**Kick-off: pneumatic O-ring gripper**

Our automation customers fit O-rings into outer grooves on shafts and plugs by hand, and they cut and twist seals. They want an end tool for a robot or press: a six-jaw pneumatic gripper that stretches the ring on six fingers, goes over the part, then strips the ring off into its groove. We expect 300 a year. It is a mid-priced product: cost matters, but less than a ring fitted correctly.

**Performance**
- 300 N nominal spreading force in all at 6 bar, at the jaws' finger faces. The seal sits up to 20 mm above them.
- 6 mm travel per jaw, all together. An operator reduces it to 3 mm by hand and locks it, with nothing taken apart.
- 5 mm stripping stroke with at least 200 N at 6 bar.
- Each stroke in 0.05 s, with the customer's throttles fitted.
- One air line for each motion. Both motions go home when vented.

**Limits, without fingers**
- 60 mm diameter closed, 70 mm with the jaws open.
- 90 mm high with the stripper out.
- 0.6 kg.

**Surroundings**
- Filtered air at 4 to 8 bar, 5 to 80 °C, indoors.

**Must fit**
- Robot plate: three M6 on a 35 mm circle, two 5 mm dowels 35 mm apart.
- Air: M5, from the side or through the plate. The plate's ports are 18 mm apart, 14 mm from the dowel line.
- Customers' 4 mm C-slot cylinder switches, to report both motions.
- Existing fingers: three M3 in line at 6 mm pitch, with 4 mm centring sleeves.
- Existing stripper blades: one M3 on a 42 mm circle, one 2 mm pin on a 33 mm circle.

**Our shop**
We turn and mill from bar. We can't nitride, and our smallest reamer is 2 mm.

---

The force and the two motions on one centre line decide most of this tool. The ring has to open evenly, so the jaws must be tied together. The stripper has to push in the gaps between them. Each jaw's share is 50 N at 6 bar.

**One piston for six jaws**

Six small radial cylinders would be the most direct drive. A 12 mm bore gives 68 N, and six of them with 1.5 mm walls close up at a radius of 13 mm, so they fit inside 60 mm. But nothing ties their strokes together, and an uneven seal would open off centre. I take one axial piston with a cone that pushes six jaws in T-slots. The jaws then share one position, and one stop sets them all.

A 45° cone passes on too little. With friction of 0.1 on cone and slots, 0.72 N comes out radially for each newton of thrust. A cone that lifts 7 mm for 6 mm of spread has a half-angle of 40.6° and passes on 0.855. A 32 mm bore less the 5.94 mm rod gives 0.6 × 777 = 466 N at 6 bar. The return spring takes 31 to 45 N, the seals about 20 N (an estimate), and the six jaw springs 14 to 25 N:

- closed: (466 − 31 − 20) × 0.855 − 14 = 340 N
- open: (466 − 45 − 20) × 0.855 − 25 = 318 N

The same sum gives about 284 N closed with the 45° cone, and about 244 N with a 28 mm bore. Both fail, so the model has 32 mm and 40.6°.

The cone is 16MnCr5, case-hardened and ground. The jaws would suit nitriding, which we can't do, so they are 420 stainless, hardened right through and ground where they slide. They run in a 7075-T6 head, anodised and greased. Three slots cut right across serve six jaws.

**Stripping through the middle**

The stripper could have a ring-shaped piston round the spreading cylinder. For 260 N it needs 433 mm², which outside a 36 mm liner means a 43 mm bore. That fits, but it needs two large seals, and its thrust has to pass outside the stop and the jaws. I put a 25 mm piston under the spreading piston instead, and run a 6 mm rod up through piston and cone to a six-armed star. It gives 0.6 × 491 = 295 N. Its spring takes 39 N at full stroke, which leaves 256 N before seal drag.

A brass partition separates the cylinders. It rests on a shoulder and is held by a circlip, so one stepped bore, cut from the top in one chucking, takes both pistons and the partition. The closed base is 2 mm thick. At 8 bar its edge stress is 0.75 × 0.8 × 12.5² / 2² = 23 MPa, low for 6061-T6, which endures about 95 MPa.

The star is 42CrMo4. If one blade jams and takes all 393 N at 8 bar, the 3 × 5.8 mm arm sees 393 × 15 / 16.8 = 350 MPa at its root, too much for ordinary aluminium. A peg under one arm slides in the head and keeps the arms between the jaws. It is milled in one piece with the star, because a pressed-in pin of its 2.8 mm would leave almost no wall in an arm 3 mm wide.

**Setting the stroke by hand**

Shims would mean opening the tool. A knurled ring trapped between body and head turns an M45 × 1 thread on a stop disc, and two 3 mm pins keep the disc from turning. The disc moves 3.5 mm in 3.5 turns, and 3.5 × 6/7 takes exactly 3 mm off the jaw travel. The piston lands on the disc's skirt with up to 621 N at 8 bar. An M2.5 screw clamps the ring to the head's spigot.

Three M3 screws tie head to body through spacers 7.5 mm long, which leave the ring 0.2 mm of end play. At 1 N m each screw holds about 1 / (0.2 × 0.003) = 1,670 N, against its 207 N share of the thrust.

**Coming home without air**

With one line per motion, springs do the return. I use lip seals on pistons and rod to keep drag low, and O-rings only where nothing slides. The spread spring starts at 31 N against an estimated 16 to 23 N of drag. Each jaw has its own spring, which bears through a cap on an upright pin in the head and keeps the ramp on the cone.

Tall fingers can cock a jaw. When open, about 11.5 mm of its sole is still guided. At friction of 0.14 it jams if the seal pulls more than 11.5 / (2 × 0.14) = 41 mm above the middle of the foot, which is about 31 mm above the finger face. The required 20 mm is inside that.

**Air and switches**

Port A feeds the upper cylinder through a 1.5 mm drilling, and port B the lower one through a cross-drilling closed by a pressed ball. Risers join the side ports to the base ports, which leave the shop plugged. The base threads stop at 4.3 mm, so that a plug driven home can't shut the cross-drilling.

Each piston carries a ring magnet, bonded with elastic silicone round a hub 0.3 mm smaller than its bore so that the warm brass can't split it. The switches slide into two C-slots from the base. There are no cables inside. Hoses, throttles and switches are the customer's.

**Making and assembly**

At 300 a year our own parts are turned or milled from bar, tube or shafting; springs, seals, screws, dowels and magnets are bought or coiled. The pistons, partition and stop disc are free-cutting brass. Phosphor-bronze bushes guide the stem and the rod.

With ball, dowels and plugs fitted, the body takes the ejector group, then partition and circlip. Next come the cone, disc and spread piston as one group, then spacers, ring and head. Each jaw slides in with its spring and cap. Its outer M3 hole then stands over the pin's seat and guides the pin and the punch. With no reamer under 2 mm, I press an oversize 2.02 mm dowel into a 2 mm seat. The star follows, and its socket holds the rod's flats while the screw is tightened; the lock screw comes last. To remove a jaw, the pin has to be drawn.

**Check against the brief**

- Spreading force, 300 N: not yet shown; enough on paper with good grease, but by a thin margin, and to be tested. At the finger faces I work out 340 N closed and 318 N open, at friction of 0.1. At 0.14 it falls to about 294 and 273 N, a shortfall. At a seal 20 mm up with the jaws open, I estimate 270 N even at 0.1. Grease matters. The brief sets its nominal 300 N at the finger faces, and 318 N passes that by only 6%, on an assumed friction. Before release the force must be measured there with the jaws open, and again with a seal 20 mm up. If it falls short at the faces, the 32 mm bore must grow.
- Jaw travel 6 mm, set to 3 mm: met, 7 × 6/7 = 6 mm and (7 − 3.5) × 6/7 = 3 mm. The ring turns by hand, but its lock screw needs a hex key: to be agreed with the buyer. The lock: to be tested.
- Stripping 5 mm: met, the piston's top rises from 11.5 to 16.5 mm. Its 200 N: 256 N less seal drag, to be tested.
- 0.05 s strokes: these need 140 and 100 mm/s. To be tested, the spring returns included. Without throttles the pistons hit metal stops at an estimated 1.5 to 2.3 m/s, so throttles are compulsory.
- Return when vented: to be tested, above all at 5 °C, since the spread spring's margin over seal drag is small.
- Diameter: met, 51.6 mm closed (limit 60) and 61 mm open (limit 70).
- Height: met, 76 mm at rest and 81 mm with the star out (limit 90).
- Mass: met, 0.5 kg (limit 0.6).
- 4 to 8 bar and 5 to 80 °C: the base is lightly stressed at 8 bar; running at 4 bar, seals and magnet bonds to be tested.
- Plate, air, finger and blade interfaces: met, with M6 and dowels on 35 mm, M5 ports 18 mm apart and 14 mm off the dowel line, finger M3 at 6 mm with 4 mm sleeve seats, blade M3 on 42 mm and 2 mm pins on 33 mm. Finger screws may enter only 7.5 mm, or they reach the jaw's spring.
- Switches: the slots fit; switching points to be tested.
- Cost: not costed; due before release.

Two more weak spots remain. The jaw springs swing between about 460 and 810 MPa, close to what unpeened wire endures, so they need an endurance test before release. The lock screw bends the thin ring hard, at an estimated 355 to 430 MPa, which is why the ring is 7075-T6. The screw's tightening torque has yet to be fixed to suit.

design.py (build123d, millimetres) builds the pieces and their assembly, and ends with product, the parts list, where each made piece names the folder of its shop programs. Its other words: bodies: what moves as one, the first standing still; joins: how the copies of a body hold; joints: a tree, each at 0 in the pose drawn; after: joints that move first; holds_by: the pair that keeps a setting, or hand, or load; stops: copies that meet at the end of a range; couples: gears, screws, belts and cables; followers: pushed along until they touch; springs: their two ends; order: each copy with the way it comes from, and how far; show: about six seconds of the product at work; comes_out: pulls right out; yearly: how many are made in a year; spec: the ratings, loads, sizes and flows of such a product; drives: what moves each axis; tools: tool points with their payload.

FILE: design.py
"""Six-jaw pneumatic O-ring gripper.

Air on port A lifts a cone that spreads six jaws; air on port B lifts the ejector star.
Springs return both. The knurled ring moves the stop that ends the spreading stroke.
"""
from math import cos, pi, radians, sin, sqrt, tan

from build123d import *


# Ratings
JAWS = 6
SPREAD, EJECT = 6, 5  # strokes of the jaws and the star
LIFT = 7  # stroke of the cone
SLOPE = SPREAD / LIFT  # of cone and ramps: a half-angle of 40.6 degrees
RING_TURNS = 3.5  # they bring the spread down from 6 to 3
BAR, BAR_MAX, FORCE = 6, 8, 300
# The spread piston gives 466 N at 6 bar. After springs and seals, and with a friction of 0.1 on the greased cone
# and slots, the six jaws together push with 340 N closed and 320 N fully open. A cycle sweeps 7.9 cm3.
# Fingers hold the seal 20 above the jaws at most: on much longer ones a vented jaw cocks in its slot.
SPREAD_BORE, EJECT_BORE = 32, 25

# General
EDGE, BREAK = 0.3, 0.2  # lead-in chamfer, edge break
PITCH = {2.5: 0.45, 3: 0.5, 4: 0.7, 5: 0.8, 6: 1.0}  # ISO 261 coarse
FINE = 1.0  # pitch of M10 x 1 and M45 x 1
THREAD_PLAY = {10: 0.04, 45: 0.08}  # 6H/6g: turned threads are cut so much over the basic diameter inside, and under it outside
DRILL_POINT = 0.3  # of a 118 degree drill, in diameters
PRESS = 0.04  # interference of the stem bush and the ball
SEAL_LEAD, SEAL_LEAD_L = 0.25, 0.7  # 20 degree lead-in on the rod and the partition's seat
LIP_LEAD, LIP_LEAD_L = 0.4, 1.1  # on both cylinders, which their seals enter lips first

# NBR seals and their grooves: lip seals where springs must overcome the friction, O-rings where nothing moves
ROD_FIT = 6
SPREAD_GROOVE_D, EJECT_GROOVE_D, PISTON_GROOVE_W, PISTON_SEAL_H = 28, 21, 2.8, 2.5
ROD_GROOVE_D, ROD_GROOVE_Z, ROD_GROOVE_W, ROD_SEAL_H = 9, 0.9, 2.2, 2
LIP_SPREAD = 0.08  # each free lip stands out by this share of the section: 12 to 14% squeeze
WALL_SEAL, WALL_GROOVE_D, WALL_GROOVE_Z, WALL_GROOVE_W = (26, 1), 26.5, 0.8, 1.4
BOSS_SEAL, BOSS_GROOVE_D, BOSS_GROOVE_Z, BOSS_GROOVE_W = (6, 1), 7.5, 4.8, 1.4  # shuts the way past the piston screw

# Body
BODY_D, BODY_H = 50, 38
FLAT_X, FLAT_Z, FLAT_H = 22.5, 9.5, 13
SWITCH_ANGLE, SWITCH_PITCH, SWITCH_W, SWITCH_FLOOR, SWITCH_TOP = 210, 9, 6.5, 21.5, 35.7
C_SLOT_D, C_SLOT_MOUTH, C_SLOT_X, C_SLOT_L = 4.2, 3, 19.7, 34  # 4 mm C-slot for cylinder switches, in each groove's floor
BLOCK_Y, BLOCK_Z, BLOCK_H = 23.5, 20, 15  # seat for a sensor block
BLOCK_M, BLOCK_PITCH, BLOCK_DEPTH = 3, 9, 4.5
BASE_T = 2  # closed end of the ejector's cylinder
SEAT_D = 28  # for the partition between the two cylinders
CLIP_GROOVE_D, CLIP_GROOVE_W, CLIP_MARGIN = 29.4, 1.3, 2.1  # DIN 472 groove and its edge margin
RECESS_D, RECESS = 45.5, 1.5  # room for the stop disc
RECESS_Z = BODY_H - RECESS
MOUNT_PCD, MOUNT_M, MOUNT_DEPTH = 35, 6, 10  # robot adapter: 3 x M6 on PCD 35
DOWEL_D, DOWEL_DEPTH = 5, 8  # 2 x 5 H7 for ISO 8734 dowels
TIE_R, TIE_ANGLE, TIE_M, TIE_L = 19, 60, 3, 35  # tightened to 1 N m
TIE_HOLE, TIE_BORE, TIE_Z, TIE_DEPTH = 3.4, 6, 16, 8
BRIDGE_ANGLE, BRIDGE_D, BRIDGE_L, BRIDGE_DEPTH = 90, 3, 20, 6.5  # dowels, captive between two blind holes

# Airways
PORT_M, PORT_DEPTH, PORT_CORE = 5, 5, 7  # M5 air ports
SIDE_PORT_Y, SIDE_PORT_Z = 5.5, 16.5  # A at +y, B at -y
BASE_PORT_X, BASE_PORT_Y, BASE_PORT_CORE = 14, 9, 8  # each in a flat 10 across for its gasket
BASE_PORT_DEPTH = 4.3  # the thread ends before a plug can shut the cross-drilling
PLUG_L, PLUG_SUNK = 3, 0.1
RISER_D, RISER_Z, RISER_X = 2, 3.5, 16  # from each base port up to its side port
FEED_D, FEED_R, FEED_ANGLE, FEED_SLANT, FEED_L = 1.5, 15.4, 20, 25, 6  # from the upper bore down to port A
BALL_D, CROSS_Y, CROSS_Z = 3, -8.5, 4  # mouth of the cross-drilling from port B to the lower bore
CROSS_D, CROSS_L, BALL_SEAT = 2, 16.5, 5
VENT_D, VENT_ANGLE, VENT_Z = 2, 135, 14.4  # vent of the ejector's spring room

# Setting ring and stop disc
RING_H, RING_PLAY, RING_END_PLAY = 9.3, 0.1, 0.2
KNURL_D, KNURL_Z, KNURL_DEPTH, KNURL_LAND = 51.6, 5.1, 0.65, 0.15  # the land as a share of the pitch
KNURL_EDGE = 0.4
KNURL_TEETH = 166
RING_M, RING_THREAD_L, PILOT_D = 45, 5.5, 45.5
LOCK_M, LOCK_L, LOCK_Z = 2.5, 3, 7.1  # lock screw at +y
LOCK_TURNS = 7  # one turn frees the ring, seven take the screw out
DISC_T, DISC_H, DISC_HUB, DISC_SKIRT = 4, 5.5, 24, 4.5  # the piston lands on the skirt
POCKET_D, POCKET_DEPTH = 21, 3  # for the spread spring
DISC_NOTCH, DISC_PIN_HOLE, DISC_VENT, DISC_VENT_R = 6.3, 3.1, 2, 13.5
SPACER_D, SPACER_BORE = 5.5, 3.2

# Head
TOP_Z = 70
SPIGOT_D, SPIGOT_H = PILOT_D - RING_PLAY, 3.5
HEAD_Z = BODY_H + RING_H + RING_END_PLAY - SPIGOT_H
HEAD_H = TOP_Z - HEAD_Z
SLOT_Z, SLOT_NECK, SLOT_W, SLOT_H, LIP_CHAMFER = 57, 6, 11, 6.5, 1.1
JAW_ANGLE = 30
CAVITY_D, CAVITY_DEPTH, THROAT_D = 27, 13.5, 14  # room for the cone
BRIDGE_HOLE, GUIDE_HOLE, GUIDE_DEPTH = 3.05, 3, 9.5  # slip fits

# Jaws; x is measured from the centre line with the jaws closed
JAW_R, JAW_H, JAW_PLAY, FOOT_W, ROOT_R = 24.5, 13.5, 0.08, 10.8, 1  # the head's coat leaves 0.055 of the play
JAW_EDGE = 0.4
NECK_W, FOOT_H = SLOT_NECK - JAW_PLAY, SLOT_H - JAW_PLAY
NOSE_APEX, NOSE_R = 3.8, 1.5
FOOT_APEX, FOOT_NOSE = 0.6, 4.2
RAMP_X = 7
FINGER_M, FINGER_X, FINGER_PITCH = 3, 15.5, 6  # three M3 for a finger
FINGER_DEPTH, FINGER_CORE = 8.5, 9.5  # a finger screw may enter 7.5
SLEEVE_D, SLEEVE_DEPTH = 4, 2  # 4 H7 for centring sleeves
JAW_BORE, JAW_BORE_Z, JAW_BORE_MOUTH = 5, 3.5, 6
JAW_BORE_X, JAW_BORE_R = 7, 0.5  # floor of the spring bore and its corner
PIN_SLOT_W = 2.5
PIN_SLOT_X = 14
PIN_D, PIN_R = 2, FINGER_X + FINGER_PITCH  # right under the closed jaw's outer screw hole, which guides pin and punch
PIN_L, PIN_DEPTH, PIN_PRESS = 10, 4.5, 0.02  # an oversize dowel, pressed down to the end of its 2 H7 seat
CAP_D = JAW_BORE - 0.1
CAP_T, CAP_STEM, CAP_L = 0.5, 3.9, 1.8  # the stem sits snug in the spring's end coil
CAP_X = PIN_R - PIN_D / 2

# Ejector star
STAR_T, ARM_W, EYE_D, EYE_R, EYE_BLEND, CROTCH_R = 5.8, 3, 6, 21, 3, 2
STAR_Z = TOP_Z + 0.2  # clear of the head, so that the piston ends the stroke
BLADE_M, BLADE_PIN_R, BLADE_PIN_DEPTH = 3, 16.5, 3  # M3 and 2 H7 for an ejector blade
BLADE_PIN_HOLE = 2.01  # 2 H7 once nickel-plated
STAR_M, STAR_SINK = 4, 8  # DIN 7991 M4
STAR_HOLE, STAR_SCREW_L, STAR_PILOT = 4.3, 12, 3
GUIDE_D, GUIDE_L, GUIDE_ROOT = GUIDE_HOLE - 0.2, 9, 0.5  # peg under one arm, in one piece with it: an arm is too thin to seat a pin
SOCKET_W, SOCKET_R = 5, 1.25  # takes the rod's flats, so that the star holds the rod while its screw is tightened to 2 N m

# Partition, pistons, rod and cone
CLIP_T, CLIP_W, CLIP_LUG, CLIP_EYE, CLIP_GAP = 1.2, 2.9, 4.6, 2, 22  # DIN 472 28 x 1.2, which tapers toward its lugs
WALL_D, WALL_T, WALL_H, WALL_BOSS, WALL_CUP, WALL_CUP_DEPTH = SEAT_D - 0.1, 3, 4.5, 17, 25, 0.5
ROD_HOLE, PISTON_PLAY = 6.1, 0.1
EJECTOR_D, EJECTOR_NOSE_D, SPREADER_D = EJECT_BORE - PISTON_PLAY, 20, SPREAD_BORE - PISTON_PLAY
MAGNET_D, MAGNET_BORE, MAGNET_T, MAGNET_SEAT = 24, 20, 2, 2.3
HUB_D = MAGNET_BORE - 0.3  # room for an elastic bond, so that the warm brass can't split the magnet
EJECTOR_H, EJECTOR_NOSE, EJECTOR_GROOVE, EJECTOR_POCKET, EJECTOR_SEAT = 9.5, 2.5, 3.5, 16, 1.2
BOSS_D, BOSS_H = 10.8, 7.2
EJECTOR_M, EJECTOR_SCREW_L, EJECTOR_SINK, EJECTOR_SUNK = 3, 8, 6.92, 0.1  # ISO 10642 M3
EJECTOR_HOLE, EJECTOR_FLOOR = 3.2, 2.8
SPREADER_H, SPREADER_NOSE, SPREADER_GROOVE, SPREADER_SEAT = 8, 2.5, 3.3, 5.3
STUD_M, STUD_L, RELIEF_D, RELIEF_W = 10, 15, 8.5, 2  # tightened to 3 N m
STUD_FIT, STUD_PILOT_D, STUD_PILOT_L = 10.5, 10.48, 3  # centres the cone on its piston
STEM_PILOT_L = STUD_PILOT_L + 1
SPANNER_D, SPANNER_R, SPANNER_DEPTH = 2.5, 7, 2.5
ROD_PLAY = 0.06  # 0.04 once chromed
ROD_D, ROD_FLATS = ROD_FIT - ROD_PLAY, SOCKET_W - ROD_PLAY
ROD_FLAT_L, ROD_RUN_OUT = STAR_PILOT + BREAK, 4  # the flats run out in a radius, over which the seals slide
ROD_THREAD_L, STAR_THREAD_L = 7.5, 10.5
CONE_D, CONE_TIP, CONE_RIM, STEM_ROOT = 2 * (RAMP_X + SPREAD), 10, 1, 0.8
COLLAR_D, COLLAR_H, COLLAR_FLATS, COLLAR_ROOT = 20, 3, 17, 0.5  # for a flat spanner
STEM_FIT, STEM_D, STEM_BORE, STEM_THREAD_L, STEM_CORE = 13, 12.94, 6.5, 16.5, 18.5
ROD_BUSH_D, ROD_BUSH_L, ROD_BUSH_PRESS = 8, 6, 0.03
CLOSE_IN = 0.03  # a bush's bore shrinks so much as it is pressed in
ROD_BUSH_BORE, STEM_BUSH_BORE = ROD_FIT + CLOSE_IN, STEM_FIT + CLOSE_IN
STEM_BUSH_D, FLANGE_D, FLANGE_T = 15, 16.6, 1

# The stack, from the base up
EJECTOR_Z = BASE_T
ROD_Z = EJECTOR_Z + EJECTOR_FLOOR
ROD_L = STAR_Z + STAR_PILOT - ROD_Z
ROOF_Z = EJECTOR_Z + EJECTOR_H + EJECT
WALL_Z = ROOF_Z - WALL_CUP_DEPTH
CLIP_Z = WALL_Z + WALL_T
FLOOR_Z = CLIP_Z + CLIP_GROOVE_W + CLIP_MARGIN
# The spread piston's magnet runs from z 22 to 29, along the C-slots; its seal and both lands stay in the parallel bore.
SPREADER_Z = WALL_Z + WALL_H
CONE_Z = SPREADER_Z + SPREADER_H
CONE_H = SLOT_Z + (RAMP_X - CONE_TIP / 2) / SLOPE - CONE_Z
RIM_Z = SLOT_Z - LIFT - CONE_RIM - CONE_Z
STEM_L = RIM_Z - COLLAR_H
DISC_Z = CONE_Z + LIFT + DISC_SKIRT
SPACER_L = HEAD_Z - RECESS_Z
STEM_BUSH_Z = DISC_Z + POCKET_DEPTH - FLANGE_T
STEM_BUSH_L = DISC_Z + DISC_H - STEM_BUSH_Z

# Springs
# 2.4 to 4.2 N; the shear stress swings from 460 to 810 MPa, which unpeened music wire endures
JAW_SPRING = {"wire": 0.4, "outer": 4.7, "active_coils": 11, "free_length": 21, "fitted_length": CAP_X - CAP_T - JAW_BORE_X}
# 31 to 45 N, against 16 to 23 N of seal drag; stronger than the ejector's, it also keeps the partition on its shoulder
SPREAD_SPRING = {"wire": 1.4, "outer": 20, "active_coils": 3, "free_length": 32.5, "fitted_length": DISC_Z + POCKET_DEPTH - SPREADER_Z - SPREADER_SEAT}
# 26 to 39 N
EJECTOR_SPRING = {"wire": 1.2, "outer": 15, "active_coils": 3, "free_length": 23, "fitted_length": ROOF_Z - EJECTOR_Z - EJECTOR_SEAT}


def polar(radius, angle):
    return radius * cos(radians(angle)), radius * sin(radians(angle))


def bolt_circle(radius, count, start=0, z=0):
    return [Vector(*polar(radius, start + k * 360 / count), z) for k in range(count)]


def outline(*corners):
    """A turned outline as (radius, z), from corners (diameter, z) or (diameter, z, chamfer)."""
    points = [Vector(c[0] / 2, c[1]) for c in corners]
    path = []
    for k, (corner, at) in enumerate(zip(corners, points)):
        if len(corner) == 2:
            path.append(at)
        else:
            path += [at + (points[n % len(points)] - at).normalized() * corner[2] for n in (k - 1, k + 1)]
    return [(p.X, p.Y) for p in path]


def half_section(*corners):
    """The half section of a turned piece, to revolve about Z."""
    with BuildSketch(Plane.XZ) as half:
        with BuildLine():
            Polyline(*outline(*corners), close=True)
        make_face()
    return half.sketch


def groove(d, root, z, width):
    """The four corners of a groove, from z upward."""
    return [(d, z), (root, z), (root, z + width), (d, z + width)]


def lead_in(d, z, width, length):
    """The two corners of a bore's tapered mouth, from z downward."""
    return [(d + 2 * width, z), (d, z - length)]


def chamfered_hole(d, depth, lead=EDGE):
    CounterSinkHole(d / 2, d / 2 + lead, depth, 90)


def core_depth(m, depth):
    """A blind thread is drilled three pitches deeper."""
    return depth + 3 * PITCH[m]


def tapped_hole(m, depth, core=None):
    chamfered_hole(m, depth, BREAK)
    Hole((m - PITCH[m]) / 2, core or core_depth(m, depth))


def airways():
    """The body's small drillings, as name: (start, direction, diameter, length)."""
    mouth = Vector(sqrt((BODY_D / 2) ** 2 - CROSS_Y**2), CROSS_Y, CROSS_Z)
    across = Vector(-1, 0, 0)
    down = Vector(*polar(sin(radians(FEED_SLANT)), FEED_ANGLE), -cos(radians(FEED_SLANT)))
    ways = {
        "ball seat": (mouth, across, BALL_D - PRESS, BALL_SEAT),
        "cross-drilling": (mouth, across, CROSS_D, CROSS_L),
        "feed": (Vector(*polar(FEED_R, FEED_ANGLE), FLOOR_Z), down, FEED_D, FEED_L),
        "vent": (Vector(*polar(BODY_D / 2, VENT_ANGLE), VENT_Z), Vector(*polar(-1, VENT_ANGLE)), VENT_D, (BODY_D - EJECT_BORE) / 2 + 1),
    }
    for port, side in (("A", 1), ("B", -1)):
        foot = Vector(BASE_PORT_X, side * BASE_PORT_Y, RISER_Z)
        rise = Vector(RISER_X, side * SIDE_PORT_Y, SIDE_PORT_Z) - foot
        ways[f"riser {port}"] = (foot, rise.normalized(), RISER_D, rise.length)
    return ways


def c_slots():
    """Where the C-slots open in the mounting face."""
    return [Vector(C_SLOT_X, side * SWITCH_PITCH / 2).rotate(Axis.Z, SWITCH_ANGLE) for side in (1, -1)]


def make_body():
    with BuildPart() as body:
        # One stepped bore from the top: spread cylinder, the partition's seat, ejector cylinder
        revolve(half_section(
            (0, 0), (BODY_D, 0, EDGE), (BODY_D, BODY_H, BREAK), (RECESS_D, BODY_H, BREAK), (RECESS_D, RECESS_Z),
            *lead_in(SPREAD_BORE, RECESS_Z, LIP_LEAD, LIP_LEAD_L), (SPREAD_BORE, FLOOR_Z),
            *lead_in(SEAT_D, FLOOR_Z, SEAL_LEAD, SEAL_LEAD_L), *groove(SEAT_D, CLIP_GROOVE_D, CLIP_Z, CLIP_GROOVE_W)[:0:-1],
            *lead_in(SEAT_D, CLIP_Z, SEAL_LEAD, SEAL_LEAD_L), (SEAT_D, WALL_Z),
            *lead_in(EJECT_BORE, WALL_Z, LIP_LEAD, LIP_LEAD_L), (EJECT_BORE, BASE_T), (0, BASE_T)), Axis.Z)
        # Port flat
        with BuildSketch(Plane.YZ.offset(FLAT_X)):
            with Locations((0, FLAT_Z + FLAT_H / 2)):
                Rectangle(BODY_D, FLAT_H)
        extrude(amount=BODY_D / 2, mode=Mode.SUBTRACT)
        with Locations(Plane.YZ.offset(FLAT_X)):
            with Locations((SIDE_PORT_Y, SIDE_PORT_Z), (-SIDE_PORT_Y, SIDE_PORT_Z)):
                tapped_hole(PORT_M, PORT_DEPTH, PORT_CORE)
        # Sensor block seat
        seat = Plane((0, BLOCK_Y, BLOCK_Z + BLOCK_H / 2), x_dir=(1, 0, 0), z_dir=(0, 1, 0))
        with BuildSketch(seat):
            Rectangle(BODY_D, BLOCK_H)
        extrude(amount=BODY_D / 2, mode=Mode.SUBTRACT)
        with Locations(seat):
            with GridLocations(BLOCK_PITCH, BLOCK_PITCH, 2, 2):
                tapped_hole(BLOCK_M, BLOCK_DEPTH)
        # Grooves for magnetic switches, which slide in from the base and clamp under the lips of the C-slots
        floor = Plane.YZ.rotated((0, 0, SWITCH_ANGLE)).offset(SWITCH_FLOOR)
        with BuildSketch(floor):
            with GridLocations(SWITCH_PITCH, 0, 2, 1):
                SlotOverall(2 * SWITCH_TOP, SWITCH_W, rotation=90)
        extrude(amount=BODY_D / 2, mode=Mode.SUBTRACT)
        with BuildSketch(floor):
            with GridLocations(SWITCH_PITCH, 0, 2, 1):
                SlotCenterToCenter(2 * C_SLOT_L - C_SLOT_D, C_SLOT_MOUTH, rotation=90)
        extrude(amount=C_SLOT_X - SWITCH_FLOOR, mode=Mode.SUBTRACT)
        with Locations(*c_slots()):
            Hole(C_SLOT_D / 2, C_SLOT_L)
            with Locations((0, 0, C_SLOT_L)):
                Cone(C_SLOT_D / 2, 0, DRILL_POINT * C_SLOT_D, align=(Align.CENTER, Align.CENTER, Align.MIN), mode=Mode.SUBTRACT)
        # Mounting face
        with Locations(Rot(180, 0, 0)):
            with PolarLocations(MOUNT_PCD / 2, 3):
                tapped_hole(MOUNT_M, MOUNT_DEPTH)
            with GridLocations(0, MOUNT_PCD, 1, 2):
                chamfered_hole(DOWEL_D, DOWEL_DEPTH)
            with Locations((BASE_PORT_X, BASE_PORT_Y), (BASE_PORT_X, -BASE_PORT_Y)):
                tapped_hole(PORT_M, BASE_PORT_DEPTH, BASE_PORT_CORE)
            with PolarLocations(TIE_R, 3, TIE_ANGLE):
                CounterBoreHole(TIE_HOLE / 2, TIE_BORE / 2, TIE_Z, BODY_H)
                chamfered_hole(TIE_BORE, TIE_Z)
        # Seats of the bridging pins
        with Locations((0, 0, RECESS_Z)):
            with PolarLocations(TIE_R, 2, BRIDGE_ANGLE):
                chamfered_hole(BRIDGE_D, BRIDGE_DEPTH)
        for start, direction, d, length in airways().values():
            with BuildSketch(Plane(start - direction * d, z_dir=direction)):
                Circle(d / 2)
            extrude(amount=length + d, mode=Mode.SUBTRACT)
    return body.part


def make_head():
    floor = SLOT_Z - HEAD_Z
    roof = floor + SLOT_H
    with BuildPart() as head:
        revolve(half_section(
            (CAVITY_D, 0, EDGE), (CAVITY_D, CAVITY_DEPTH), (THROAT_D, CAVITY_DEPTH + (CAVITY_D - THROAT_D) / 2 / SLOPE), (THROAT_D, HEAD_H),
            (BODY_D, HEAD_H, EDGE), (BODY_D, SPIGOT_H, BREAK), (SPIGOT_D, SPIGOT_H), (SPIGOT_D, 0, EDGE)), Axis.Z)
        # Three T-slots right across
        for k in range(JAWS // 2):
            with BuildSketch(Plane.YZ.rotated((0, 0, JAW_ANGLE + k * 360 / JAWS))):
                Polygon((0, floor), (SLOT_W / 2, floor), (SLOT_W / 2, roof), (SLOT_NECK / 2 + LIP_CHAMFER, roof),
                        (SLOT_NECK / 2, roof + LIP_CHAMFER), (SLOT_NECK / 2, HEAD_H), (0, HEAD_H), align=None)
                mirror(about=Plane.YZ)
            extrude(amount=BODY_D, both=True, mode=Mode.SUBTRACT)
        with Locations((0, 0, floor)):
            with PolarLocations(PIN_R, JAWS, JAW_ANGLE):
                chamfered_hole(PIN_D, PIN_DEPTH)
        with Locations((BLADE_PIN_R, 0, HEAD_H)):
            chamfered_hole(GUIDE_HOLE, GUIDE_DEPTH)
        with Locations(Rot(180, 0, 0)):
            with PolarLocations(TIE_R, 3, TIE_ANGLE):
                tapped_hole(TIE_M, TIE_DEPTH)
            with PolarLocations(TIE_R, 2, BRIDGE_ANGLE):
                chamfered_hole(BRIDGE_HOLE, BRIDGE_DEPTH)
    return head.part


def make_setting_ring():
    with BuildPart() as ring:
        revolve(half_section(
            (RING_M, 0), (RING_M, RING_THREAD_L), (PILOT_D, RING_THREAD_L), (PILOT_D, RING_H, EDGE),
            (BODY_D, RING_H), (BODY_D, 0, BREAK)), Axis.Z)
        # Straight cut knurl
        with BuildSketch(Plane.XY.offset(KNURL_Z)):
            tooth = ((KNURL_D / 2, -KNURL_LAND / 2), (KNURL_D / 2, KNURL_LAND / 2), (KNURL_D / 2 - KNURL_DEPTH, 0.5))
            Polygon(*[polar(r, (k + share) * 360 / KNURL_TEETH) for k in range(KNURL_TEETH) for r, share in tooth], align=None)
            Circle((BODY_D + PILOT_D) / 4, mode=Mode.SUBTRACT)
        extrude(amount=RING_H - KNURL_Z)
        for z, way in ((KNURL_Z, 1), (RING_H, -1)):
            revolve(half_section((KNURL_D - 2 * KNURL_EDGE, z), (KNURL_D + 2 * KNURL_EDGE, z), (KNURL_D + 2 * KNURL_EDGE, z + 2 * way * KNURL_EDGE)),
                    Axis.Z, mode=Mode.SUBTRACT)
        with BuildSketch(Plane.XZ):
            with Locations((0, LOCK_Z)):
                Circle(LOCK_M / 2)
        extrude(amount=-KNURL_D, mode=Mode.SUBTRACT)
    return ring.part


def wedge(apex, nose, width):
    """Corners of a bar along X that narrows, at the angle between two jaws, toward apex."""
    slope = tan(radians(180 / JAWS))
    side = [(nose, (nose - apex) * slope), (apex + width / 2 / slope, width / 2), (BODY_D, width / 2)]
    return [(x, -y) for x, y in side if y] + side[::-1]


def neck_plan(reach=JAW_R, width=NECK_W):
    """The neck from above: a round nose between the star's arms, and an outer end that follows the head."""
    with BuildSketch() as plan:
        Polygon(*wedge(NOSE_APEX, NOSE_APEX, width), align=None)
        fillet(plan.vertices().sort_by(Axis.X)[0], NOSE_R)
        Circle(reach, mode=Mode.INTERSECT)
    return plan.sketch


def foot_plan():
    """The foot from above: it reaches further in, so that the slot's lips bear right over the cone."""
    with BuildSketch() as plan:
        Polygon(*wedge(FOOT_APEX, FOOT_NOSE, FOOT_W), align=None)
        Circle(JAW_R, mode=Mode.INTERSECT)
        fillet(plan.vertices().filter_by(lambda v: abs(v.Y) > NECK_W / 2).group_by(Axis.X)[-1], JAW_EDGE)
    return plan.sketch


def make_jaw():
    with BuildPart() as jaw:
        # Inverted T, trimmed to the foot's plan
        with BuildSketch():
            Rectangle(BODY_D, SLOT_W, align=(Align.MIN, Align.CENTER))
        extrude(amount=FOOT_H)
        extrude(neck_plan(BODY_D / 2), JAW_H)
        fillet(jaw.faces().filter_by(Axis.Z).sort_by(Axis.Z)[1].inner_wires()[0].edges(), ROOT_R)
        extrude(foot_plan(), JAW_H, mode=Mode.INTERSECT)
        chamfer(jaw.faces().sort_by(Axis.Z)[-1].edges(), JAW_EDGE)
        # Ramp for the cone
        with BuildSketch(Plane.XZ):
            Polygon((0, 0), (RAMP_X, 0), (0, RAMP_X / SLOPE), align=None)
        extrude(amount=FOOT_W, both=True, mode=Mode.SUBTRACT)
        # Spring bore, and the slot that passes the abutment pin
        with Locations(Plane.YZ.offset(JAW_R)):
            with Locations((0, JAW_BORE_Z)):
                CounterSinkHole(JAW_BORE / 2, JAW_BORE_MOUTH / 2, JAW_R - JAW_BORE_X, 90)
        fillet(jaw.faces().filter_by(Axis.X).sort_by(Axis.X)[-1].edges(), JAW_BORE_R)
        with BuildSketch():
            with Locations((JAW_R, 0)):
                SlotOverall(2 * (JAW_R - PIN_SLOT_X), PIN_SLOT_W)
        extrude(amount=JAW_BORE_Z, mode=Mode.SUBTRACT)
        with Locations((FINGER_X, 0, JAW_H)):
            with GridLocations(FINGER_PITCH, 0, 3, 1):
                tapped_hole(FINGER_M, FINGER_DEPTH, FINGER_CORE)
                chamfered_hole(SLEEVE_D, SLEEVE_DEPTH, BREAK)
    return jaw.part


def star_plan():
    with BuildSketch() as plan:
        with PolarLocations(EYE_R / 2, JAWS):
            Rectangle(EYE_R, ARM_W)
        with PolarLocations(EYE_R, JAWS):
            Circle(EYE_D / 2)
        fillet([v for v in plan.vertices() if Vector(v).length < EYE_R / 2], CROTCH_R)
        fillet([v for v in plan.vertices() if EYE_R / 2 < Vector(v).length < EYE_R], EYE_BLEND)
    return plan.sketch


def make_star():
    with BuildPart() as star:
        extrude(star_plan(), STAR_T)
        chamfer(star.faces().sort_by(Axis.Z)[-1].edges(), BREAK)
        with Locations((0, 0, STAR_T)):
            CounterSinkHole(STAR_HOLE / 2, STAR_SINK / 2, STAR_T, 90)
            with PolarLocations(EYE_R, JAWS):
                chamfered_hole(BLADE_M, STAR_T, BREAK)
            with PolarLocations(BLADE_PIN_R, JAWS):
                Hole(BLADE_PIN_HOLE / 2, BLADE_PIN_DEPTH)
        with BuildSketch():
            RectangleRounded(ROD_FIT, SOCKET_W, SOCKET_R)
        extrude(amount=STAR_PILOT, mode=Mode.SUBTRACT)
        chamfer(star.faces().sort_by(Axis.Z)[0].inner_wires().sort_by(SortBy.LENGTH)[-1].edges(), EDGE)
        # Guide peg, which slides in the head and keeps the arms between the jaws; its root runs out at the arm's flanks
        with BuildSketch(Plane.XZ):
            with Locations((BLADE_PIN_R, 0)):
                Polygon(*outline((0, 0), (0, -GUIDE_L), (GUIDE_D, -GUIDE_L, EDGE), (GUIDE_D, -GUIDE_ROOT),
                                 (GUIDE_D + 2 * GUIDE_ROOT, -GUIDE_ROOT), (GUIDE_D + 2 * GUIDE_ROOT, 0)), align=None)
            with Locations((BLADE_PIN_R + GUIDE_D / 2 + GUIDE_ROOT, -GUIDE_ROOT)):
                Circle(GUIDE_ROOT, mode=Mode.SUBTRACT)
        revolve(axis=Axis((BLADE_PIN_R, 0, 0), (0, 0, 1)))
        extrude(star_plan(), STAR_T + GUIDE_L, both=True, mode=Mode.INTERSECT)
    return star.part


def make_cone():
    with BuildPart() as cone:
        revolve(half_section(
            (STUD_FIT, 0, EDGE), (STUD_FIT, STEM_PILOT_L), (STUD_M, STEM_PILOT_L), (STUD_M, STEM_THREAD_L),
            (STUD_M - FINE, STEM_THREAD_L), (STUD_M - FINE, STEM_CORE), (STEM_BORE, STEM_CORE),
            (STEM_BORE, CONE_H - ROD_BUSH_L), (ROD_BUSH_D, CONE_H - ROD_BUSH_L), (ROD_BUSH_D, CONE_H, EDGE),
            (CONE_TIP, CONE_H), (CONE_D, RIM_Z + CONE_RIM), (CONE_D, RIM_Z, BREAK),
            (COLLAR_D, RIM_Z), (COLLAR_D, STEM_L, EDGE), (STEM_D, STEM_L), (STEM_D, 0, EDGE)), Axis.Z)
        for z in (STEM_L, RIM_Z):
            shoulder = cone.edges().filter_by(GeomType.CIRCLE).filter_by_position(Axis.Z, z - 0.1, z + 0.1)
            fillet(shoulder.sort_by(SortBy.RADIUS)[0], STEM_ROOT)
        # Spanner flats, under the working face
        with BuildSketch(Plane.YZ):
            with Locations((0, RIM_Z - CONE_D / 2)):
                with GridLocations(COLLAR_FLATS + CONE_D, 0, 2, 1):
                    RectangleRounded(CONE_D, CONE_D, COLLAR_ROOT)
        extrude(amount=CONE_D, both=True, mode=Mode.SUBTRACT)
    return cone.part


def make_spread_piston():
    top, pilot = SPREADER_H + STUD_L, SPREADER_H + STUD_PILOT_L
    with BuildPart() as piston:
        # Upward: the nose that carries the magnet, the seal's groove between two lands, the spring's seat, the stud
        revolve(half_section(
            (HUB_D, 0, EDGE), (HUB_D, SPREADER_NOSE), (SPREADER_D, SPREADER_NOSE, BREAK),
            *groove(SPREADER_D, SPREAD_GROOVE_D, SPREADER_GROOVE, PISTON_GROOVE_W), (SPREADER_D, SPREADER_H, BREAK),
            (POCKET_D, SPREADER_H), (POCKET_D, SPREADER_SEAT), (STEM_FIT, SPREADER_SEAT), (STEM_FIT, SPREADER_H),
            (STUD_PILOT_D, SPREADER_H), (STUD_PILOT_D, pilot, BREAK), (RELIEF_D, pilot), (RELIEF_D, pilot + RELIEF_W),
            (STUD_M, pilot + RELIEF_W), (STUD_M, top, 2 * EDGE),
            (ROD_HOLE, top, EDGE), *groove(ROD_HOLE, ROD_GROOVE_D, ROD_GROOVE_Z, ROD_GROOVE_W)[::-1], (ROD_HOLE, 0, EDGE)), Axis.Z)
        with PolarLocations(SPANNER_R, 2):
            Hole(SPANNER_D / 2, SPANNER_DEPTH)
    return piston.part


def make_ejector_piston():
    seat = EJECTOR_H - MAGNET_SEAT
    with BuildPart() as piston:
        # Upward: a nose that the air gets round, the seal's groove, the magnet's seat; inside, the spring's pocket and the rod's boss
        revolve(half_section(
            (EJECTOR_NOSE_D, 0, EDGE), (EJECTOR_NOSE_D, EJECTOR_NOSE), (EJECTOR_D, EJECTOR_NOSE, EDGE),
            *groove(EJECTOR_D, EJECT_GROOVE_D, EJECTOR_GROOVE, PISTON_GROOVE_W), (EJECTOR_D, seat, EDGE), (HUB_D, seat), (HUB_D, EJECTOR_H, EDGE),
            (EJECTOR_POCKET, EJECTOR_H, EDGE), (EJECTOR_POCKET, EJECTOR_SEAT), (BOSS_D, EJECTOR_SEAT), (BOSS_D, BOSS_H),
            (ROD_FIT, BOSS_H, EDGE), *groove(ROD_FIT, BOSS_GROOVE_D, BOSS_GROOVE_Z, BOSS_GROOVE_W)[::-1], (ROD_FIT, EJECTOR_FLOOR),
            (EJECTOR_HOLE, EJECTOR_FLOOR), (EJECTOR_HOLE, 0, (EJECTOR_SINK - EJECTOR_HOLE) / 2)), Axis.Z)
    return piston.part


def make_ejector_rod():
    tip = ROD_D - 2 * SEAL_LEAD
    with BuildPart() as rod:
        revolve(half_section((0, 0), (tip, 0), (ROD_D, SEAL_LEAD_L), (ROD_D, ROD_L - SEAL_LEAD_L), (tip, ROD_L), (0, ROD_L)), Axis.Z)
        # Two flats at the star's end
        with BuildSketch(Plane.YZ):
            with Locations((0, ROD_L)):
                with GridLocations(ROD_FLATS + 2 * ROD_RUN_OUT, 0, 2, 1):
                    SlotCenterToCenter(2 * ROD_FLAT_L, 2 * ROD_RUN_OUT, rotation=90)
        extrude(amount=ROD_D, both=True, mode=Mode.SUBTRACT)
        with Locations((0, 0, ROD_L)):
            tapped_hole(STAR_M, STAR_THREAD_L)
        with Locations(Rot(180, 0, 0)):
            tapped_hole(EJECTOR_M, ROD_THREAD_L)
    return rod.part


def make_stop_disc():
    with BuildPart() as disc:
        revolve(half_section(
            (POCKET_D, -DISC_SKIRT, EDGE), (POCKET_D, POCKET_DEPTH), (STEM_BUSH_D, POCKET_DEPTH, EDGE), (STEM_BUSH_D, DISC_H),
            (DISC_HUB, DISC_H, EDGE), (DISC_HUB, DISC_T), (RING_M, DISC_T, EDGE), (RING_M, 0, EDGE),
            (DISC_HUB, 0), (DISC_HUB, -DISC_SKIRT, BREAK)), Axis.Z)
        # Notches that pass the spacers
        with BuildSketch():
            with PolarLocations(RING_M / 2, 3, TIE_ANGLE):
                SlotCenterToCenter(RING_M - 2 * TIE_R, DISC_NOTCH)
        extrude(amount=DISC_T, mode=Mode.SUBTRACT)
        with Locations(Rot(180, 0, 0)):
            with PolarLocations(TIE_R, 2, BRIDGE_ANGLE):
                chamfered_hole(DISC_PIN_HOLE, DISC_T)
        with PolarLocations(DISC_VENT_R, 3):
            Hole(DISC_VENT / 2)
    return disc.part


def make_partition():
    with BuildPart() as wall:
        revolve(half_section(
            (WALL_CUP, WALL_CUP_DEPTH), (WALL_CUP, 0, BREAK), (WALL_D, 0, BREAK), *groove(WALL_D, WALL_GROOVE_D, WALL_GROOVE_Z, WALL_GROOVE_W),
            (WALL_D, WALL_T), (WALL_BOSS, WALL_T), (WALL_BOSS, WALL_H, EDGE), (ROD_HOLE, WALL_H, EDGE),
            *groove(ROD_HOLE, ROD_GROOVE_D, WALL_CUP_DEPTH + ROD_GROOVE_Z, ROD_GROOVE_W)[::-1], (ROD_HOLE, WALL_CUP_DEPTH, EDGE)), Axis.Z)
    return wall.part


def make_spacer():
    with BuildPart() as spacer:
        revolve(half_section((SPACER_BORE, 0), (SPACER_D, 0, BREAK), (SPACER_D, SPACER_L, BREAK), (SPACER_BORE, SPACER_L)), Axis.Z)
    return spacer.part


def make_rod_bush():
    d = ROD_BUSH_D + ROD_BUSH_PRESS
    with BuildPart() as bush:
        revolve(half_section((ROD_BUSH_BORE, 0, EDGE), (d, 0, EDGE), (d, ROD_BUSH_L, EDGE), (ROD_BUSH_BORE, ROD_BUSH_L, EDGE)), Axis.Z)
    return bush.part


def make_stem_bush():
    d = STEM_BUSH_D + PRESS
    with BuildPart() as bush:
        revolve(half_section(
            (STEM_BUSH_BORE, 0, BREAK), (FLANGE_D, 0), (FLANGE_D, FLANGE_T, BREAK), (d, FLANGE_T),
            (d, STEM_BUSH_L, EDGE), (STEM_BUSH_BORE, STEM_BUSH_L, EDGE)), Axis.Z)
    return bush.part


def make_spring_cap():
    with BuildPart() as cap:
        revolve(half_section((0, 0), (CAP_D, 0), (CAP_D, CAP_T), (CAP_STEM, CAP_T), (CAP_STEM, CAP_L, EDGE), (0, CAP_L)), Axis.Z)
    return cap.part


def coil(spring):
    with BuildPart() as piece:
        with BuildSketch():
            Circle(spring["outer"] / 2)
            Circle(spring["outer"] / 2 - spring["wire"], mode=Mode.SUBTRACT)
        extrude(amount=spring["fitted_length"])
    return piece.part


def make_jaw_spring():
    return coil(JAW_SPRING)


def make_spread_spring():
    return coil(SPREAD_SPRING)


def make_ejector_spring():
    return coil(EJECTOR_SPRING)


# Bought parts


def hexagon(across_flats, z):
    with BuildSketch(Plane.XY.offset(z)) as socket:
        RegularPolygon(across_flats / 2, 6, major_radius=False)
    return socket.sketch


def make_cap_screw(m, length, head, key):
    with BuildPart() as screw:
        revolve(half_section((0, -length), (m, -length, 0.12 * m), (m, 0), (head, 0), (head, m, EDGE), (0, m)), Axis.Z)
        extrude(hexagon(key, m), -0.55 * m, mode=Mode.SUBTRACT)
    return screw.part


def make_countersunk_screw(m, length, head, key):
    with BuildPart() as screw:
        revolve(half_section((0, -length), (m, -length, 0.1 * m), (m, (m - head) / 2), (head, 0), (0, 0)), Axis.Z)
        extrude(hexagon(key, 0), -0.44 * m, mode=Mode.SUBTRACT)
    return screw.part


def make_set_screw(m, length):
    with BuildPart() as screw:
        revolve(half_section((0, -length), (m, -length, 0.12 * m), (m, 0), (0, 0)), Axis.Z)
        extrude(hexagon(m / 2, 0), -0.4 * length, mode=Mode.SUBTRACT)
    return screw.part


def make_dowel(d, length):
    with BuildPart() as pin:
        revolve(half_section((0, 0), (d, 0, d / 10), (d, length, d / 10), (0, length)), Axis.Z)
    return pin.part


def make_o_ring(bore, cord):
    with BuildPart() as seal:
        Torus((bore + cord) / 2, cord / 2)
    return seal.part


def make_lip_seal(inner, outer, height):
    """A U-cup with its heel on z = 0 and its lips down; it is fitted with the lips toward the pressure."""
    span = outer - inner
    over, lip = LIP_SPREAD * span, span / 4
    with BuildPart() as seal:
        revolve(half_section(
            (inner + over, 0), (inner + over, -height / 2), (inner - over, -height), (inner - over + lip, -height),
            (inner + over + lip, -height / 2), (outer - over - lip, -height / 2),
            (outer + over - lip, -height), (outer + over, -height), (outer - over, -height / 2), (outer - over, 0)), Axis.Z)
    return seal.part


def make_ball():
    with BuildPart() as ball:
        Sphere(BALL_D / 2)
    return ball.part


def make_magnet():
    with BuildPart() as magnet:
        revolve(half_section((MAGNET_BORE, 0, BREAK), (MAGNET_D, 0, BREAK), (MAGNET_D, MAGNET_T, BREAK), (MAGNET_BORE, MAGNET_T, BREAK)), Axis.Z)
    return magnet.part


def make_circlip():
    lugs = [polar((SEAT_D - CLIP_LUG) / 2 - BREAK, side * CLIP_GAP) for side in (1, -1)]
    with BuildPart() as clip:
        with BuildSketch():
            Circle(CLIP_GROOVE_D / 2)
            Circle(CLIP_GROOVE_D / 2 - CLIP_W, mode=Mode.SUBTRACT)
            Polygon((0, 0), polar(SEAT_D, -CLIP_GAP), polar(SEAT_D, CLIP_GAP), align=None, mode=Mode.SUBTRACT)
            with Locations(*lugs):
                Circle(CLIP_LUG / 2)
                Circle(CLIP_EYE / 2, mode=Mode.SUBTRACT)
        extrude(amount=CLIP_T)
    return clip.part

JAW_ANGLES = [JAW_ANGLE + k * 360 / JAWS for k in range(JAWS)]
SPRING_Z = SLOT_Z + JAW_BORE_Z
BALL_MOUTH, BALL_WAY = airways()["ball seat"][:2]
LOCK_AT = [0, SPIGOT_D / 2 + LOCK_L, BODY_H + LOCK_Z]

if __name__ == "__main__":
    jaw, jaw_spring, spring_cap = make_jaw(), make_jaw_spring(), make_spring_cap()
    spacer, magnet = make_spacer(), make_magnet()
    rod_seal = make_lip_seal(ROD_FIT, ROD_GROOVE_D, ROD_SEAL_H)
    abutment_pin, bridging_pin = make_dowel(PIN_D + PIN_PRESS, PIN_L), make_dowel(BRIDGE_D, BRIDGE_L)
    tie_screw, port_plug = make_cap_screw(TIE_M, TIE_L, 5.5, 2.5), make_set_screw(PORT_M, PLUG_L)
    piston_screw = make_countersunk_screw(EJECTOR_M, EJECTOR_SCREW_L, EJECTOR_SINK - 2 * EJECTOR_SUNK, 2)
    slots = [Rot(0, 0, angle) for angle in JAW_ANGLES]
    ties = PolarLocations(TIE_R, 3, TIE_ANGLE).locations
    bridges = PolarLocations(TIE_R, 2, BRIDGE_ANGLE).locations
    flip = (180, 0, 0)
    assembly = Compound(children=[
        Location((0, 0, 0)) * make_body(),  # Body-1
        Location((0, 0, HEAD_Z)) * make_head(),  # Head-1
        Location((0, 0, BODY_H)) * make_setting_ring(),  # Setting ring-1
        Location(tuple(LOCK_AT), (-90, 0, 0)) * make_set_screw(LOCK_M, LOCK_L),  # Lock screw-1
        Location((0, 0, DISC_Z)) * make_stop_disc(),  # Stop disc-1
        Location((0, 0, STEM_BUSH_Z)) * make_stem_bush(),  # Stem bush-1
        *[at * Location((0, 0, RECESS_Z)) * spacer for at in ties],  # Spacer
        *[at * Location((0, 0, TIE_Z), flip) * tie_screw for at in ties],  # Tie screw
        *[at * Location((0, 0, RECESS_Z - BRIDGE_DEPTH)) * bridging_pin for at in bridges],  # Bridging pin
        Location((0, 0, WALL_Z)) * make_partition(),  # Partition-1
        Location((0, 0, WALL_Z + WALL_GROOVE_Z + WALL_GROOVE_W / 2)) * make_o_ring(*WALL_SEAL),  # Partition seal-1
        Location((0, 0, CLIP_Z)) * make_circlip(),  # Circlip-1
        *[Location((BASE_PORT_X, y, PLUG_SUNK), flip) * port_plug for y in (BASE_PORT_Y, -BASE_PORT_Y)],  # Port plug
        Location(BALL_MOUTH + BALL_WAY * (BALL_SEAT - BALL_D / 2)) * make_ball(),  # Sealing ball-1
        Location((0, 0, ROOF_Z + ROD_GROOVE_Z), flip) * rod_seal,  # Rod seal-1
        Location((0, 0, SPREADER_Z + ROD_GROOVE_Z + ROD_GROOVE_W)) * rod_seal,  # Rod seal-2
        Location((0, 0, EJECTOR_Z)) * make_ejector_piston(),  # Ejector piston-1
        Location((0, 0, EJECTOR_Z + EJECTOR_GROOVE + PISTON_GROOVE_W)) * make_lip_seal(EJECT_GROOVE_D, EJECT_BORE, PISTON_SEAL_H),  # Ejector seal-1
        Location((0, 0, EJECTOR_Z + BOSS_GROOVE_Z + BOSS_GROOVE_W / 2)) * make_o_ring(*BOSS_SEAL),  # Boss seal-1
        Location((0, 0, EJECTOR_Z + EJECTOR_H - MAGNET_SEAT)) * magnet,  # Magnet-1
        Location((0, 0, EJECTOR_Z + EJECTOR_SEAT)) * make_ejector_spring(),  # Ejector spring-1
        Location((0, 0, EJECTOR_Z + EJECTOR_SUNK), flip) * piston_screw,  # Piston screw-1
        Location((0, 0, ROD_Z)) * make_ejector_rod(),  # Ejector rod-1
        Location((0, 0, STAR_Z)) * make_star(),  # Star-1
        Location((0, 0, STAR_Z + STAR_T)) * make_countersunk_screw(STAR_M, STAR_SCREW_L, STAR_SINK, 2.5),  # Star screw-1
        Location((0, 0, SPREADER_Z)) * make_spread_piston(),  # Spread piston-1
        Location((0, 0, SPREADER_Z + SPREADER_GROOVE + PISTON_GROOVE_W)) * make_lip_seal(SPREAD_GROOVE_D, SPREAD_BORE, PISTON_SEAL_H),  # Spread seal-1
        Location((0, 0, SPREADER_Z + SPREADER_NOSE - MAGNET_T)) * magnet,  # Magnet-2
        Location((0, 0, SPREADER_Z + SPREADER_SEAT)) * make_spread_spring(),  # Spread spring-1
        Location((0, 0, CONE_Z)) * make_cone(),  # Cone-1
        Location((0, 0, CONE_Z + CONE_H - ROD_BUSH_L)) * make_rod_bush(),  # Rod bush-1
        *[slot * Location((0, 0, SLOT_Z)) * jaw for slot in slots],  # Jaw
        *[slot * Location((JAW_BORE_X, 0, SPRING_Z), (0, 90, 0)) * jaw_spring for slot in slots],  # Jaw spring
        *[slot * Location((CAP_X, 0, SPRING_Z), (0, -90, 0)) * spring_cap for slot in slots],  # Spring cap
        *[slot * Location((PIN_R, 0, SLOT_Z - PIN_DEPTH)) * abutment_pin for slot in slots],  # Abutment pin
    ])


def copies(name, count):
    return [f"{name}-{n + 1}" for n in range(count)]


def made(name, material, finish):
    return {name: {"folder": name.lower().replace(" ", "_"), "material": material, "finish": finish}}


def thread(male, d, pitch, z0, z1):
    return {"male": male, "d": d, "pitch": pitch, "from": [0, 0, z0], "to": [0, 0, z1]}


def put(names, way, travel, **more):
    return {"put": [names] if isinstance(names, str) else names, "from": list(way), "travel": travel, **more}


def lip_seal(inner, outer, height):
    return {"bought": f"pneumatic U-cup lip seal {inner} x {outer} x {height} NBR", "material": "rubber NBR", "finish": "black rubber"}


def thrust(bar, bore, rod=0):
    """Newtons on a piston."""
    return round(bar / 10 * pi / 4 * (bore**2 - rod**2))


UP, DOWN = [0, 0, 1], [0, 0, -1]
NUMBERED = list(enumerate(JAW_ANGLES, 1))
CAP_SHIFT = 0.5  # a fork holds the cap so far back, and with it the jaw home, while the pin goes in between its tines

PIECES = {
    **made("Body", "aluminium 6061-T6", "black anodised"),
    **made("Head", "aluminium 7075-T6", "black anodised"),
    **made("Setting ring", "aluminium 7075-T6", "aluminium"),
    **made("Jaw", "stainless steel 420", "stainless steel"),
    **made("Star", "alloy steel 42CrMo4", "nickel"),
    **made("Cone", "case-hardening steel 16MnCr5", "steel"),
    **made("Spread piston", "brass C360", "brass"),
    **made("Ejector piston", "brass C360", "brass"),
    **made("Ejector rod", "hardened shaft steel", "chrome"),
    **made("Stop disc", "brass C360", "brass"),
    **made("Partition", "brass C360", "brass"),
    **made("Spacer", "stainless steel 303", "stainless steel"),
    **made("Rod bush", "phosphor bronze", "bronze"),
    **made("Stem bush", "phosphor bronze", "bronze"),
    **made("Spring cap", "stainless steel 303", "stainless steel"),
    **made("Jaw spring", "spring steel", "steel"),
    **made("Spread spring", "spring steel", "steel"),
    **made("Ejector spring", "spring steel", "steel"),
    "Tie screw": {"bought": f"ISO4762 M{TIE_M}x{TIE_L}"},
    "Piston screw": {"bought": f"ISO10642 M{EJECTOR_M}x{EJECTOR_SCREW_L}"},
    "Star screw": {"bought": f"countersunk socket screw DIN 7991 M{STAR_M}x{STAR_SCREW_L} A2", "material": "stainless steel 304", "finish": "stainless steel",
                   "threads": [thread(True, STAR_M, PITCH[STAR_M], (STAR_M - STAR_SINK) / 2, -STAR_SCREW_L)]},
    "Lock screw": {"bought": f"ISO4026 M{LOCK_M}x{LOCK_L}"},
    "Port plug": {"bought": f"ISO4026 M{PORT_M}x{PLUG_L}"},
    "Abutment pin": {"bought": f"hardened and ground oversize dowel pin {PIN_D + PIN_PRESS:g} x {PIN_L}", "material": "stainless steel 420", "finish": "stainless steel"},
    "Bridging pin": {"bought": f"ISO2338 {BRIDGE_D}x{BRIDGE_L}"},
    "Sealing ball": {"bought": f"BALL {BALL_D}"},
    "Spread seal": lip_seal(SPREAD_GROOVE_D, SPREAD_BORE, PISTON_SEAL_H),
    "Ejector seal": lip_seal(EJECT_GROOVE_D, EJECT_BORE, PISTON_SEAL_H),
    "Rod seal": lip_seal(ROD_FIT, ROD_GROOVE_D, ROD_SEAL_H),
    "Boss seal": {"bought": "ORING {}x{}".format(*BOSS_SEAL), "material": "rubber NBR"},
    "Partition seal": {"bought": "ORING {}x{}".format(*WALL_SEAL), "material": "rubber NBR"},
    "Circlip": {"bought": f"circlip DIN 472 {SEAT_D} x {CLIP_T}", "material": "spring steel", "finish": "blackened steel", "flexible": True},
    "Magnet": {"bought": f"neodymium ring magnet {MAGNET_D} x {MAGNET_BORE} x {MAGNET_T}, N35H", "finish": "nickel", "grams": 2.1},
}
PIECES["Setting ring"]["threads"] = [thread(False, RING_M, FINE, 0, RING_THREAD_L)]
PIECES["Stop disc"]["threads"] = [thread(True, RING_M, FINE, 0, DISC_T)]
PIECES["Cone"]["threads"] = [thread(False, STUD_M, FINE, STEM_PILOT_L, STEM_THREAD_L)]
PIECES["Spread piston"]["threads"] = [thread(True, STUD_M, FINE, SPREADER_H + STUD_PILOT_L + RELIEF_W, SPREADER_H + STUD_L)]

product = {
    "name": "Six-jaw pneumatic O-ring gripper",
    "yearly": 300,
    "pieces": PIECES,
    "bodies": {
        "housing": ["Body-1", "Head-1"],
        "cone": ["Spread piston-1", "Cone-1", "Rod bush-1", "Spread seal-1", "Rod seal-2", "Magnet-2"],
        "ejector": ["Ejector piston-1", "Ejector rod-1", "Star-1", "Star screw-1", "Piston screw-1", "Ejector seal-1", "Boss seal-1", "Magnet-1"],
        **{f"jaw {n}": [f"Jaw-{n}", f"Jaw spring-{n}"] for n, _ in NUMBERED},  # only a spring's inner end rides with its jaw
        "ring": ["Setting ring-1"],
        "lock screw": ["Lock screw-1"],
        "stop": ["Stop disc-1", "Stem bush-1"],
    },
    # Not listed: removable thread locker on the tie, piston and star screws and the spread piston's stud
    # Cone, ramps and T-slots run in MoS2 grease, bores and seals in pneumatic grease.
    "joins": [
        *[[plug, "Body-1", "glue"] for plug in copies("Port plug", 2)],  # anaerobic thread sealant: airtight, and undone with a key
        ["Sealing ball-1", "Body-1", "press"],
        *[[pin, "Head-1", "press"] for pin in copies("Abutment pin", JAWS)],
        ["Rod bush-1", "Cone-1", "press"],
        ["Stem bush-1", "Stop disc-1", "press"],
        ["Magnet-1", "Ejector piston-1", "glue"],  # elastic neutral-cure silicone adhesive
        ["Magnet-2", "Spread piston-1", "glue"],  # elastic neutral-cure silicone adhesive
    ],
    "joints": [
        {"name": "spread", "type": "slide", "on": "housing", "moves": "cone", "at": [0, 0, CONE_Z], "axis": UP, "range": [0, LIFT]},
        {"name": "eject", "type": "slide", "on": "housing", "moves": "ejector", "at": [0, 0, WALL_Z], "axis": UP, "range": [0, EJECT]},
        *[{"name": f"jaw {n}", "type": "slide", "on": "housing", "moves": f"jaw {n}", "at": [*polar(FINGER_X, a), SPRING_Z],
           "axis": [*polar(1, a), 0], "range": [0, SPREAD]} for n, a in NUMBERED],
        {"name": "setting", "type": "hinge", "on": "housing", "moves": "ring", "at": [0, 0, BODY_H + RING_H / 2], "axis": UP,
         "range": [0, 360 * RING_TURNS], "after": {"lock": 360}, "holds_by": ["Lock screw-1", "Head-1"]},
        {"name": "lock", "type": "screw", "on": "ring", "moves": "lock screw", "at": LOCK_AT, "axis": [0, 1, 0], "pitch": PITCH[LOCK_M],
         "range": [0, 360 * LOCK_TURNS], "comes_out": True},
        {"name": "stop", "type": "slide", "on": "housing", "moves": "stop", "at": [0, 0, DISC_Z], "axis": UP, "range": [-FINE * RING_TURNS, 0]},
    ],
    "couples": [{"follows": "stop", "drive": "setting", "ratio": -FINE / 360, "between": ["Stop disc-1", "Setting ring-1"]}],
    "followers": [{"joint": f"jaw {n}", "between": [f"Jaw-{n}", "Cone-1"], "toward": -1} for n, _ in NUMBERED],
    "stops": [
        {"joint": "spread", "at": 0, "between": ["Spread piston-1", "Partition-1"]},
        {"joint": "spread", "at": LIFT, "between": ["Spread piston-1", "Stop disc-1"]},  # 1 mm sooner for each turn of the ring
        {"joint": "eject", "at": 0, "between": ["Ejector piston-1", "Body-1"]},
        {"joint": "eject", "at": EJECT, "between": ["Ejector piston-1", "Partition-1"]},
        {"joint": "stop", "at": 0, "between": ["Stop disc-1", "Head-1"]},
        {"joint": "stop", "at": -FINE * RING_TURNS, "between": ["Stop disc-1", "Body-1"]},
    ],
    "springs": [
        {"copy": "Ejector spring-1", "from": ["ejector", [0, 0, EJECTOR_Z + EJECTOR_SEAT]], "to": ["housing", [0, 0, ROOF_Z]]},
        {"copy": "Spread spring-1", "from": ["cone", [0, 0, SPREADER_Z + SPREADER_SEAT]], "to": ["stop", [0, 0, DISC_Z + POCKET_DEPTH]]},
        *[{"copy": f"Jaw spring-{n}", "from": [f"jaw {n}", [*polar(JAW_BORE_X, a), SPRING_Z]],
           "to": ["housing", [*polar(CAP_X - CAP_T, a), SPRING_Z]]} for n, a in NUMBERED],
    ],
    # Supply: air at 4 to 8 bar from two 3/2 valves outside the gripper, port A to spread and port B to eject.
    # A one-way throttle in each line holds the inflow to the rated speeds.
    # Venting sends both pistons home. Hoses, throttles and the 24 V switches for the C-slots are the user's, so there are no cables.
    "drives": [
        {"joint": "spread", "by": ["Body-1", "Spread piston-1"],
         "rated": thrust(BAR, SPREAD_BORE, ROD_D), "peak": thrust(BAR_MAX, SPREAD_BORE, ROD_D), "speed": 140},
        {"joint": "eject", "by": ["Body-1", "Ejector piston-1"],
         "rated": thrust(BAR, EJECT_BORE), "peak": thrust(BAR_MAX, EJECT_BORE), "speed": 100},
    ],
    "tools": [
        {"on": "Star-1", "at": [0, 0, STAR_Z + STAR_T], "payload_kg": 0.06},  # six ejector blades and the seal
        *[{"on": f"Jaw-{n}", "at": [*polar(FINGER_X, a), SLOT_Z + JAW_H], "payload_kg": 0.02} for n, a in NUMBERED],  # a steel finger
    ],
    "order": [
        put("Body-1", UP, 0),
        put("Sealing ball-1", -BALL_WAY, 10),
        put(copies("Bridging pin", 2), UP, 15),
        put(copies("Port plug", 2), DOWN, 10),
        {"group": "ejector", "steps": [
            {"put": ["Ejector piston-1"]},
            put("Ejector seal-1", DOWN, 12),
            put("Boss seal-1", UP, 12),
            put("Magnet-1", UP, 10),
            put("Ejector rod-1", UP, 15),
            put("Piston screw-1", DOWN, 12),
            put("Ejector spring-1", UP, 70)]},
        put("@ejector", UP, 45),
        {"group": "partition", "steps": [{"put": ["Partition-1"]}, put("Partition seal-1", UP, 8), put("Rod seal-1", UP, 8)]},
        put("@partition", UP, 65),
        put("Circlip-1", UP, 60),
        {"group": "spreader", "steps": [
            {"put": ["Stop disc-1"]},
            put("Stem bush-1", DOWN, 15),
            {"group": "cone", "steps": [{"put": ["Cone-1"]}, put("Rod bush-1", UP, 10)]},
            put("@cone", UP, 25),
            put("Spread spring-1", DOWN, 20),
            {"group": "piston", "steps": [
                {"put": ["Spread piston-1"]},
                put("Spread seal-1", DOWN, 8),
                put("Rod seal-2", DOWN, 8),
                put("Magnet-2", DOWN, 8)]},
            put("@piston", DOWN, 20)]},
        put("@spreader", UP, 60),
        put(copies("Spacer", 3), UP, 40),
        put("Setting ring-1", UP, 40),
        put("Head-1", UP, 35),
        put(copies("Tie screw", 3), DOWN, 55),
        *[step for n, a in NUMBERED for step in (
            put(f"Jaw-{n}", [*polar(1, a), 0], 25),
            put(f"Jaw spring-{n}", [*polar(1, a), 0], 20),
            put(f"Spring cap-{n}", [*polar(1, a), 0], 10),
            put(f"Abutment pin-{n}", UP, 25, aside={f"Spring cap-{n}": [*polar(-CAP_SHIFT, a), 0]}))],
        put("Star-1", UP, 15),
        put("Star screw-1", UP, 15),
        put("Lock screw-1", [0, 1, 0], 8),
    ],
    "show": [
        {"move": {"spread": LIFT}, "seconds": 0.8},
        {"move": {"eject": EJECT}, "seconds": 0.6},
        {"move": {"eject": 0}, "seconds": 0.5},
        {"move": {"spread": 0}, "seconds": 0.6},
        {"move": {"lock": 360}, "seconds": 0.2},
        {"move": {"setting": 360 * RING_TURNS}, "seconds": 1.6},
        {"move": {"lock": 0}, "seconds": 0.2},
        {"move": {"spread": LIFT - FINE * RING_TURNS}, "seconds": 0.5},
        {"move": {"eject": EJECT}, "seconds": 0.5},
        {"move": {"eject": 0}, "seconds": 0.4},
        {"move": {"spread": 0}, "seconds": 0.4},
    ],
    "spec": {
        "size": [KNURL_D, KNURL_D, STAR_Z + STAR_T],
        "grams": 500,
        "mates": [["Body-1", "PCD 35"], ["Body-1", "M6"], ["Body-1", "M5"], ["Jaw-1", "M3"], ["Star-1", "M3"]],
        # Listed jaw by jaw; all six push at once and share the one piston's thrust, and their side forces on the cone cancel
        "work": [{"drive": "spread", "by": "fluid", "out": f"jaw {n}", "travel": SPREAD, "newtons": FORCE / JAWS,
                  "rated": thrust(BAR, SPREAD_BORE, ROD_D)} for n, _ in NUMBERED],
        "loads": [{"in": "Body-1", "bar": BAR_MAX},
                  *[{"on": f"Jaw-{n}", "newtons": FORCE / JAWS, "way": [*polar(-1, a), 0], "at": [*polar(FINGER_X, a), SLOT_Z + JAW_H]} for n, a in NUMBERED]],
        "flows": [
            {"of": "air", "bar": BAR_MAX, "bore": 1, "in": [FLAT_X - 1, SIDE_PORT_Y, SIDE_PORT_Z],
             "out": [-(MAGNET_D + SEAT_D) / 4, 0, SPREADER_Z + SPREADER_NOSE / 2]},
            {"of": "air", "bar": BAR_MAX, "bore": 1, "in": [FLAT_X - 1, -SIDE_PORT_Y, SIDE_PORT_Z],
             "out": [-(EJECTOR_NOSE_D + EJECT_BORE) / 4, 0, EJECTOR_Z + EJECTOR_NOSE - 1]},
        ],
    },
}
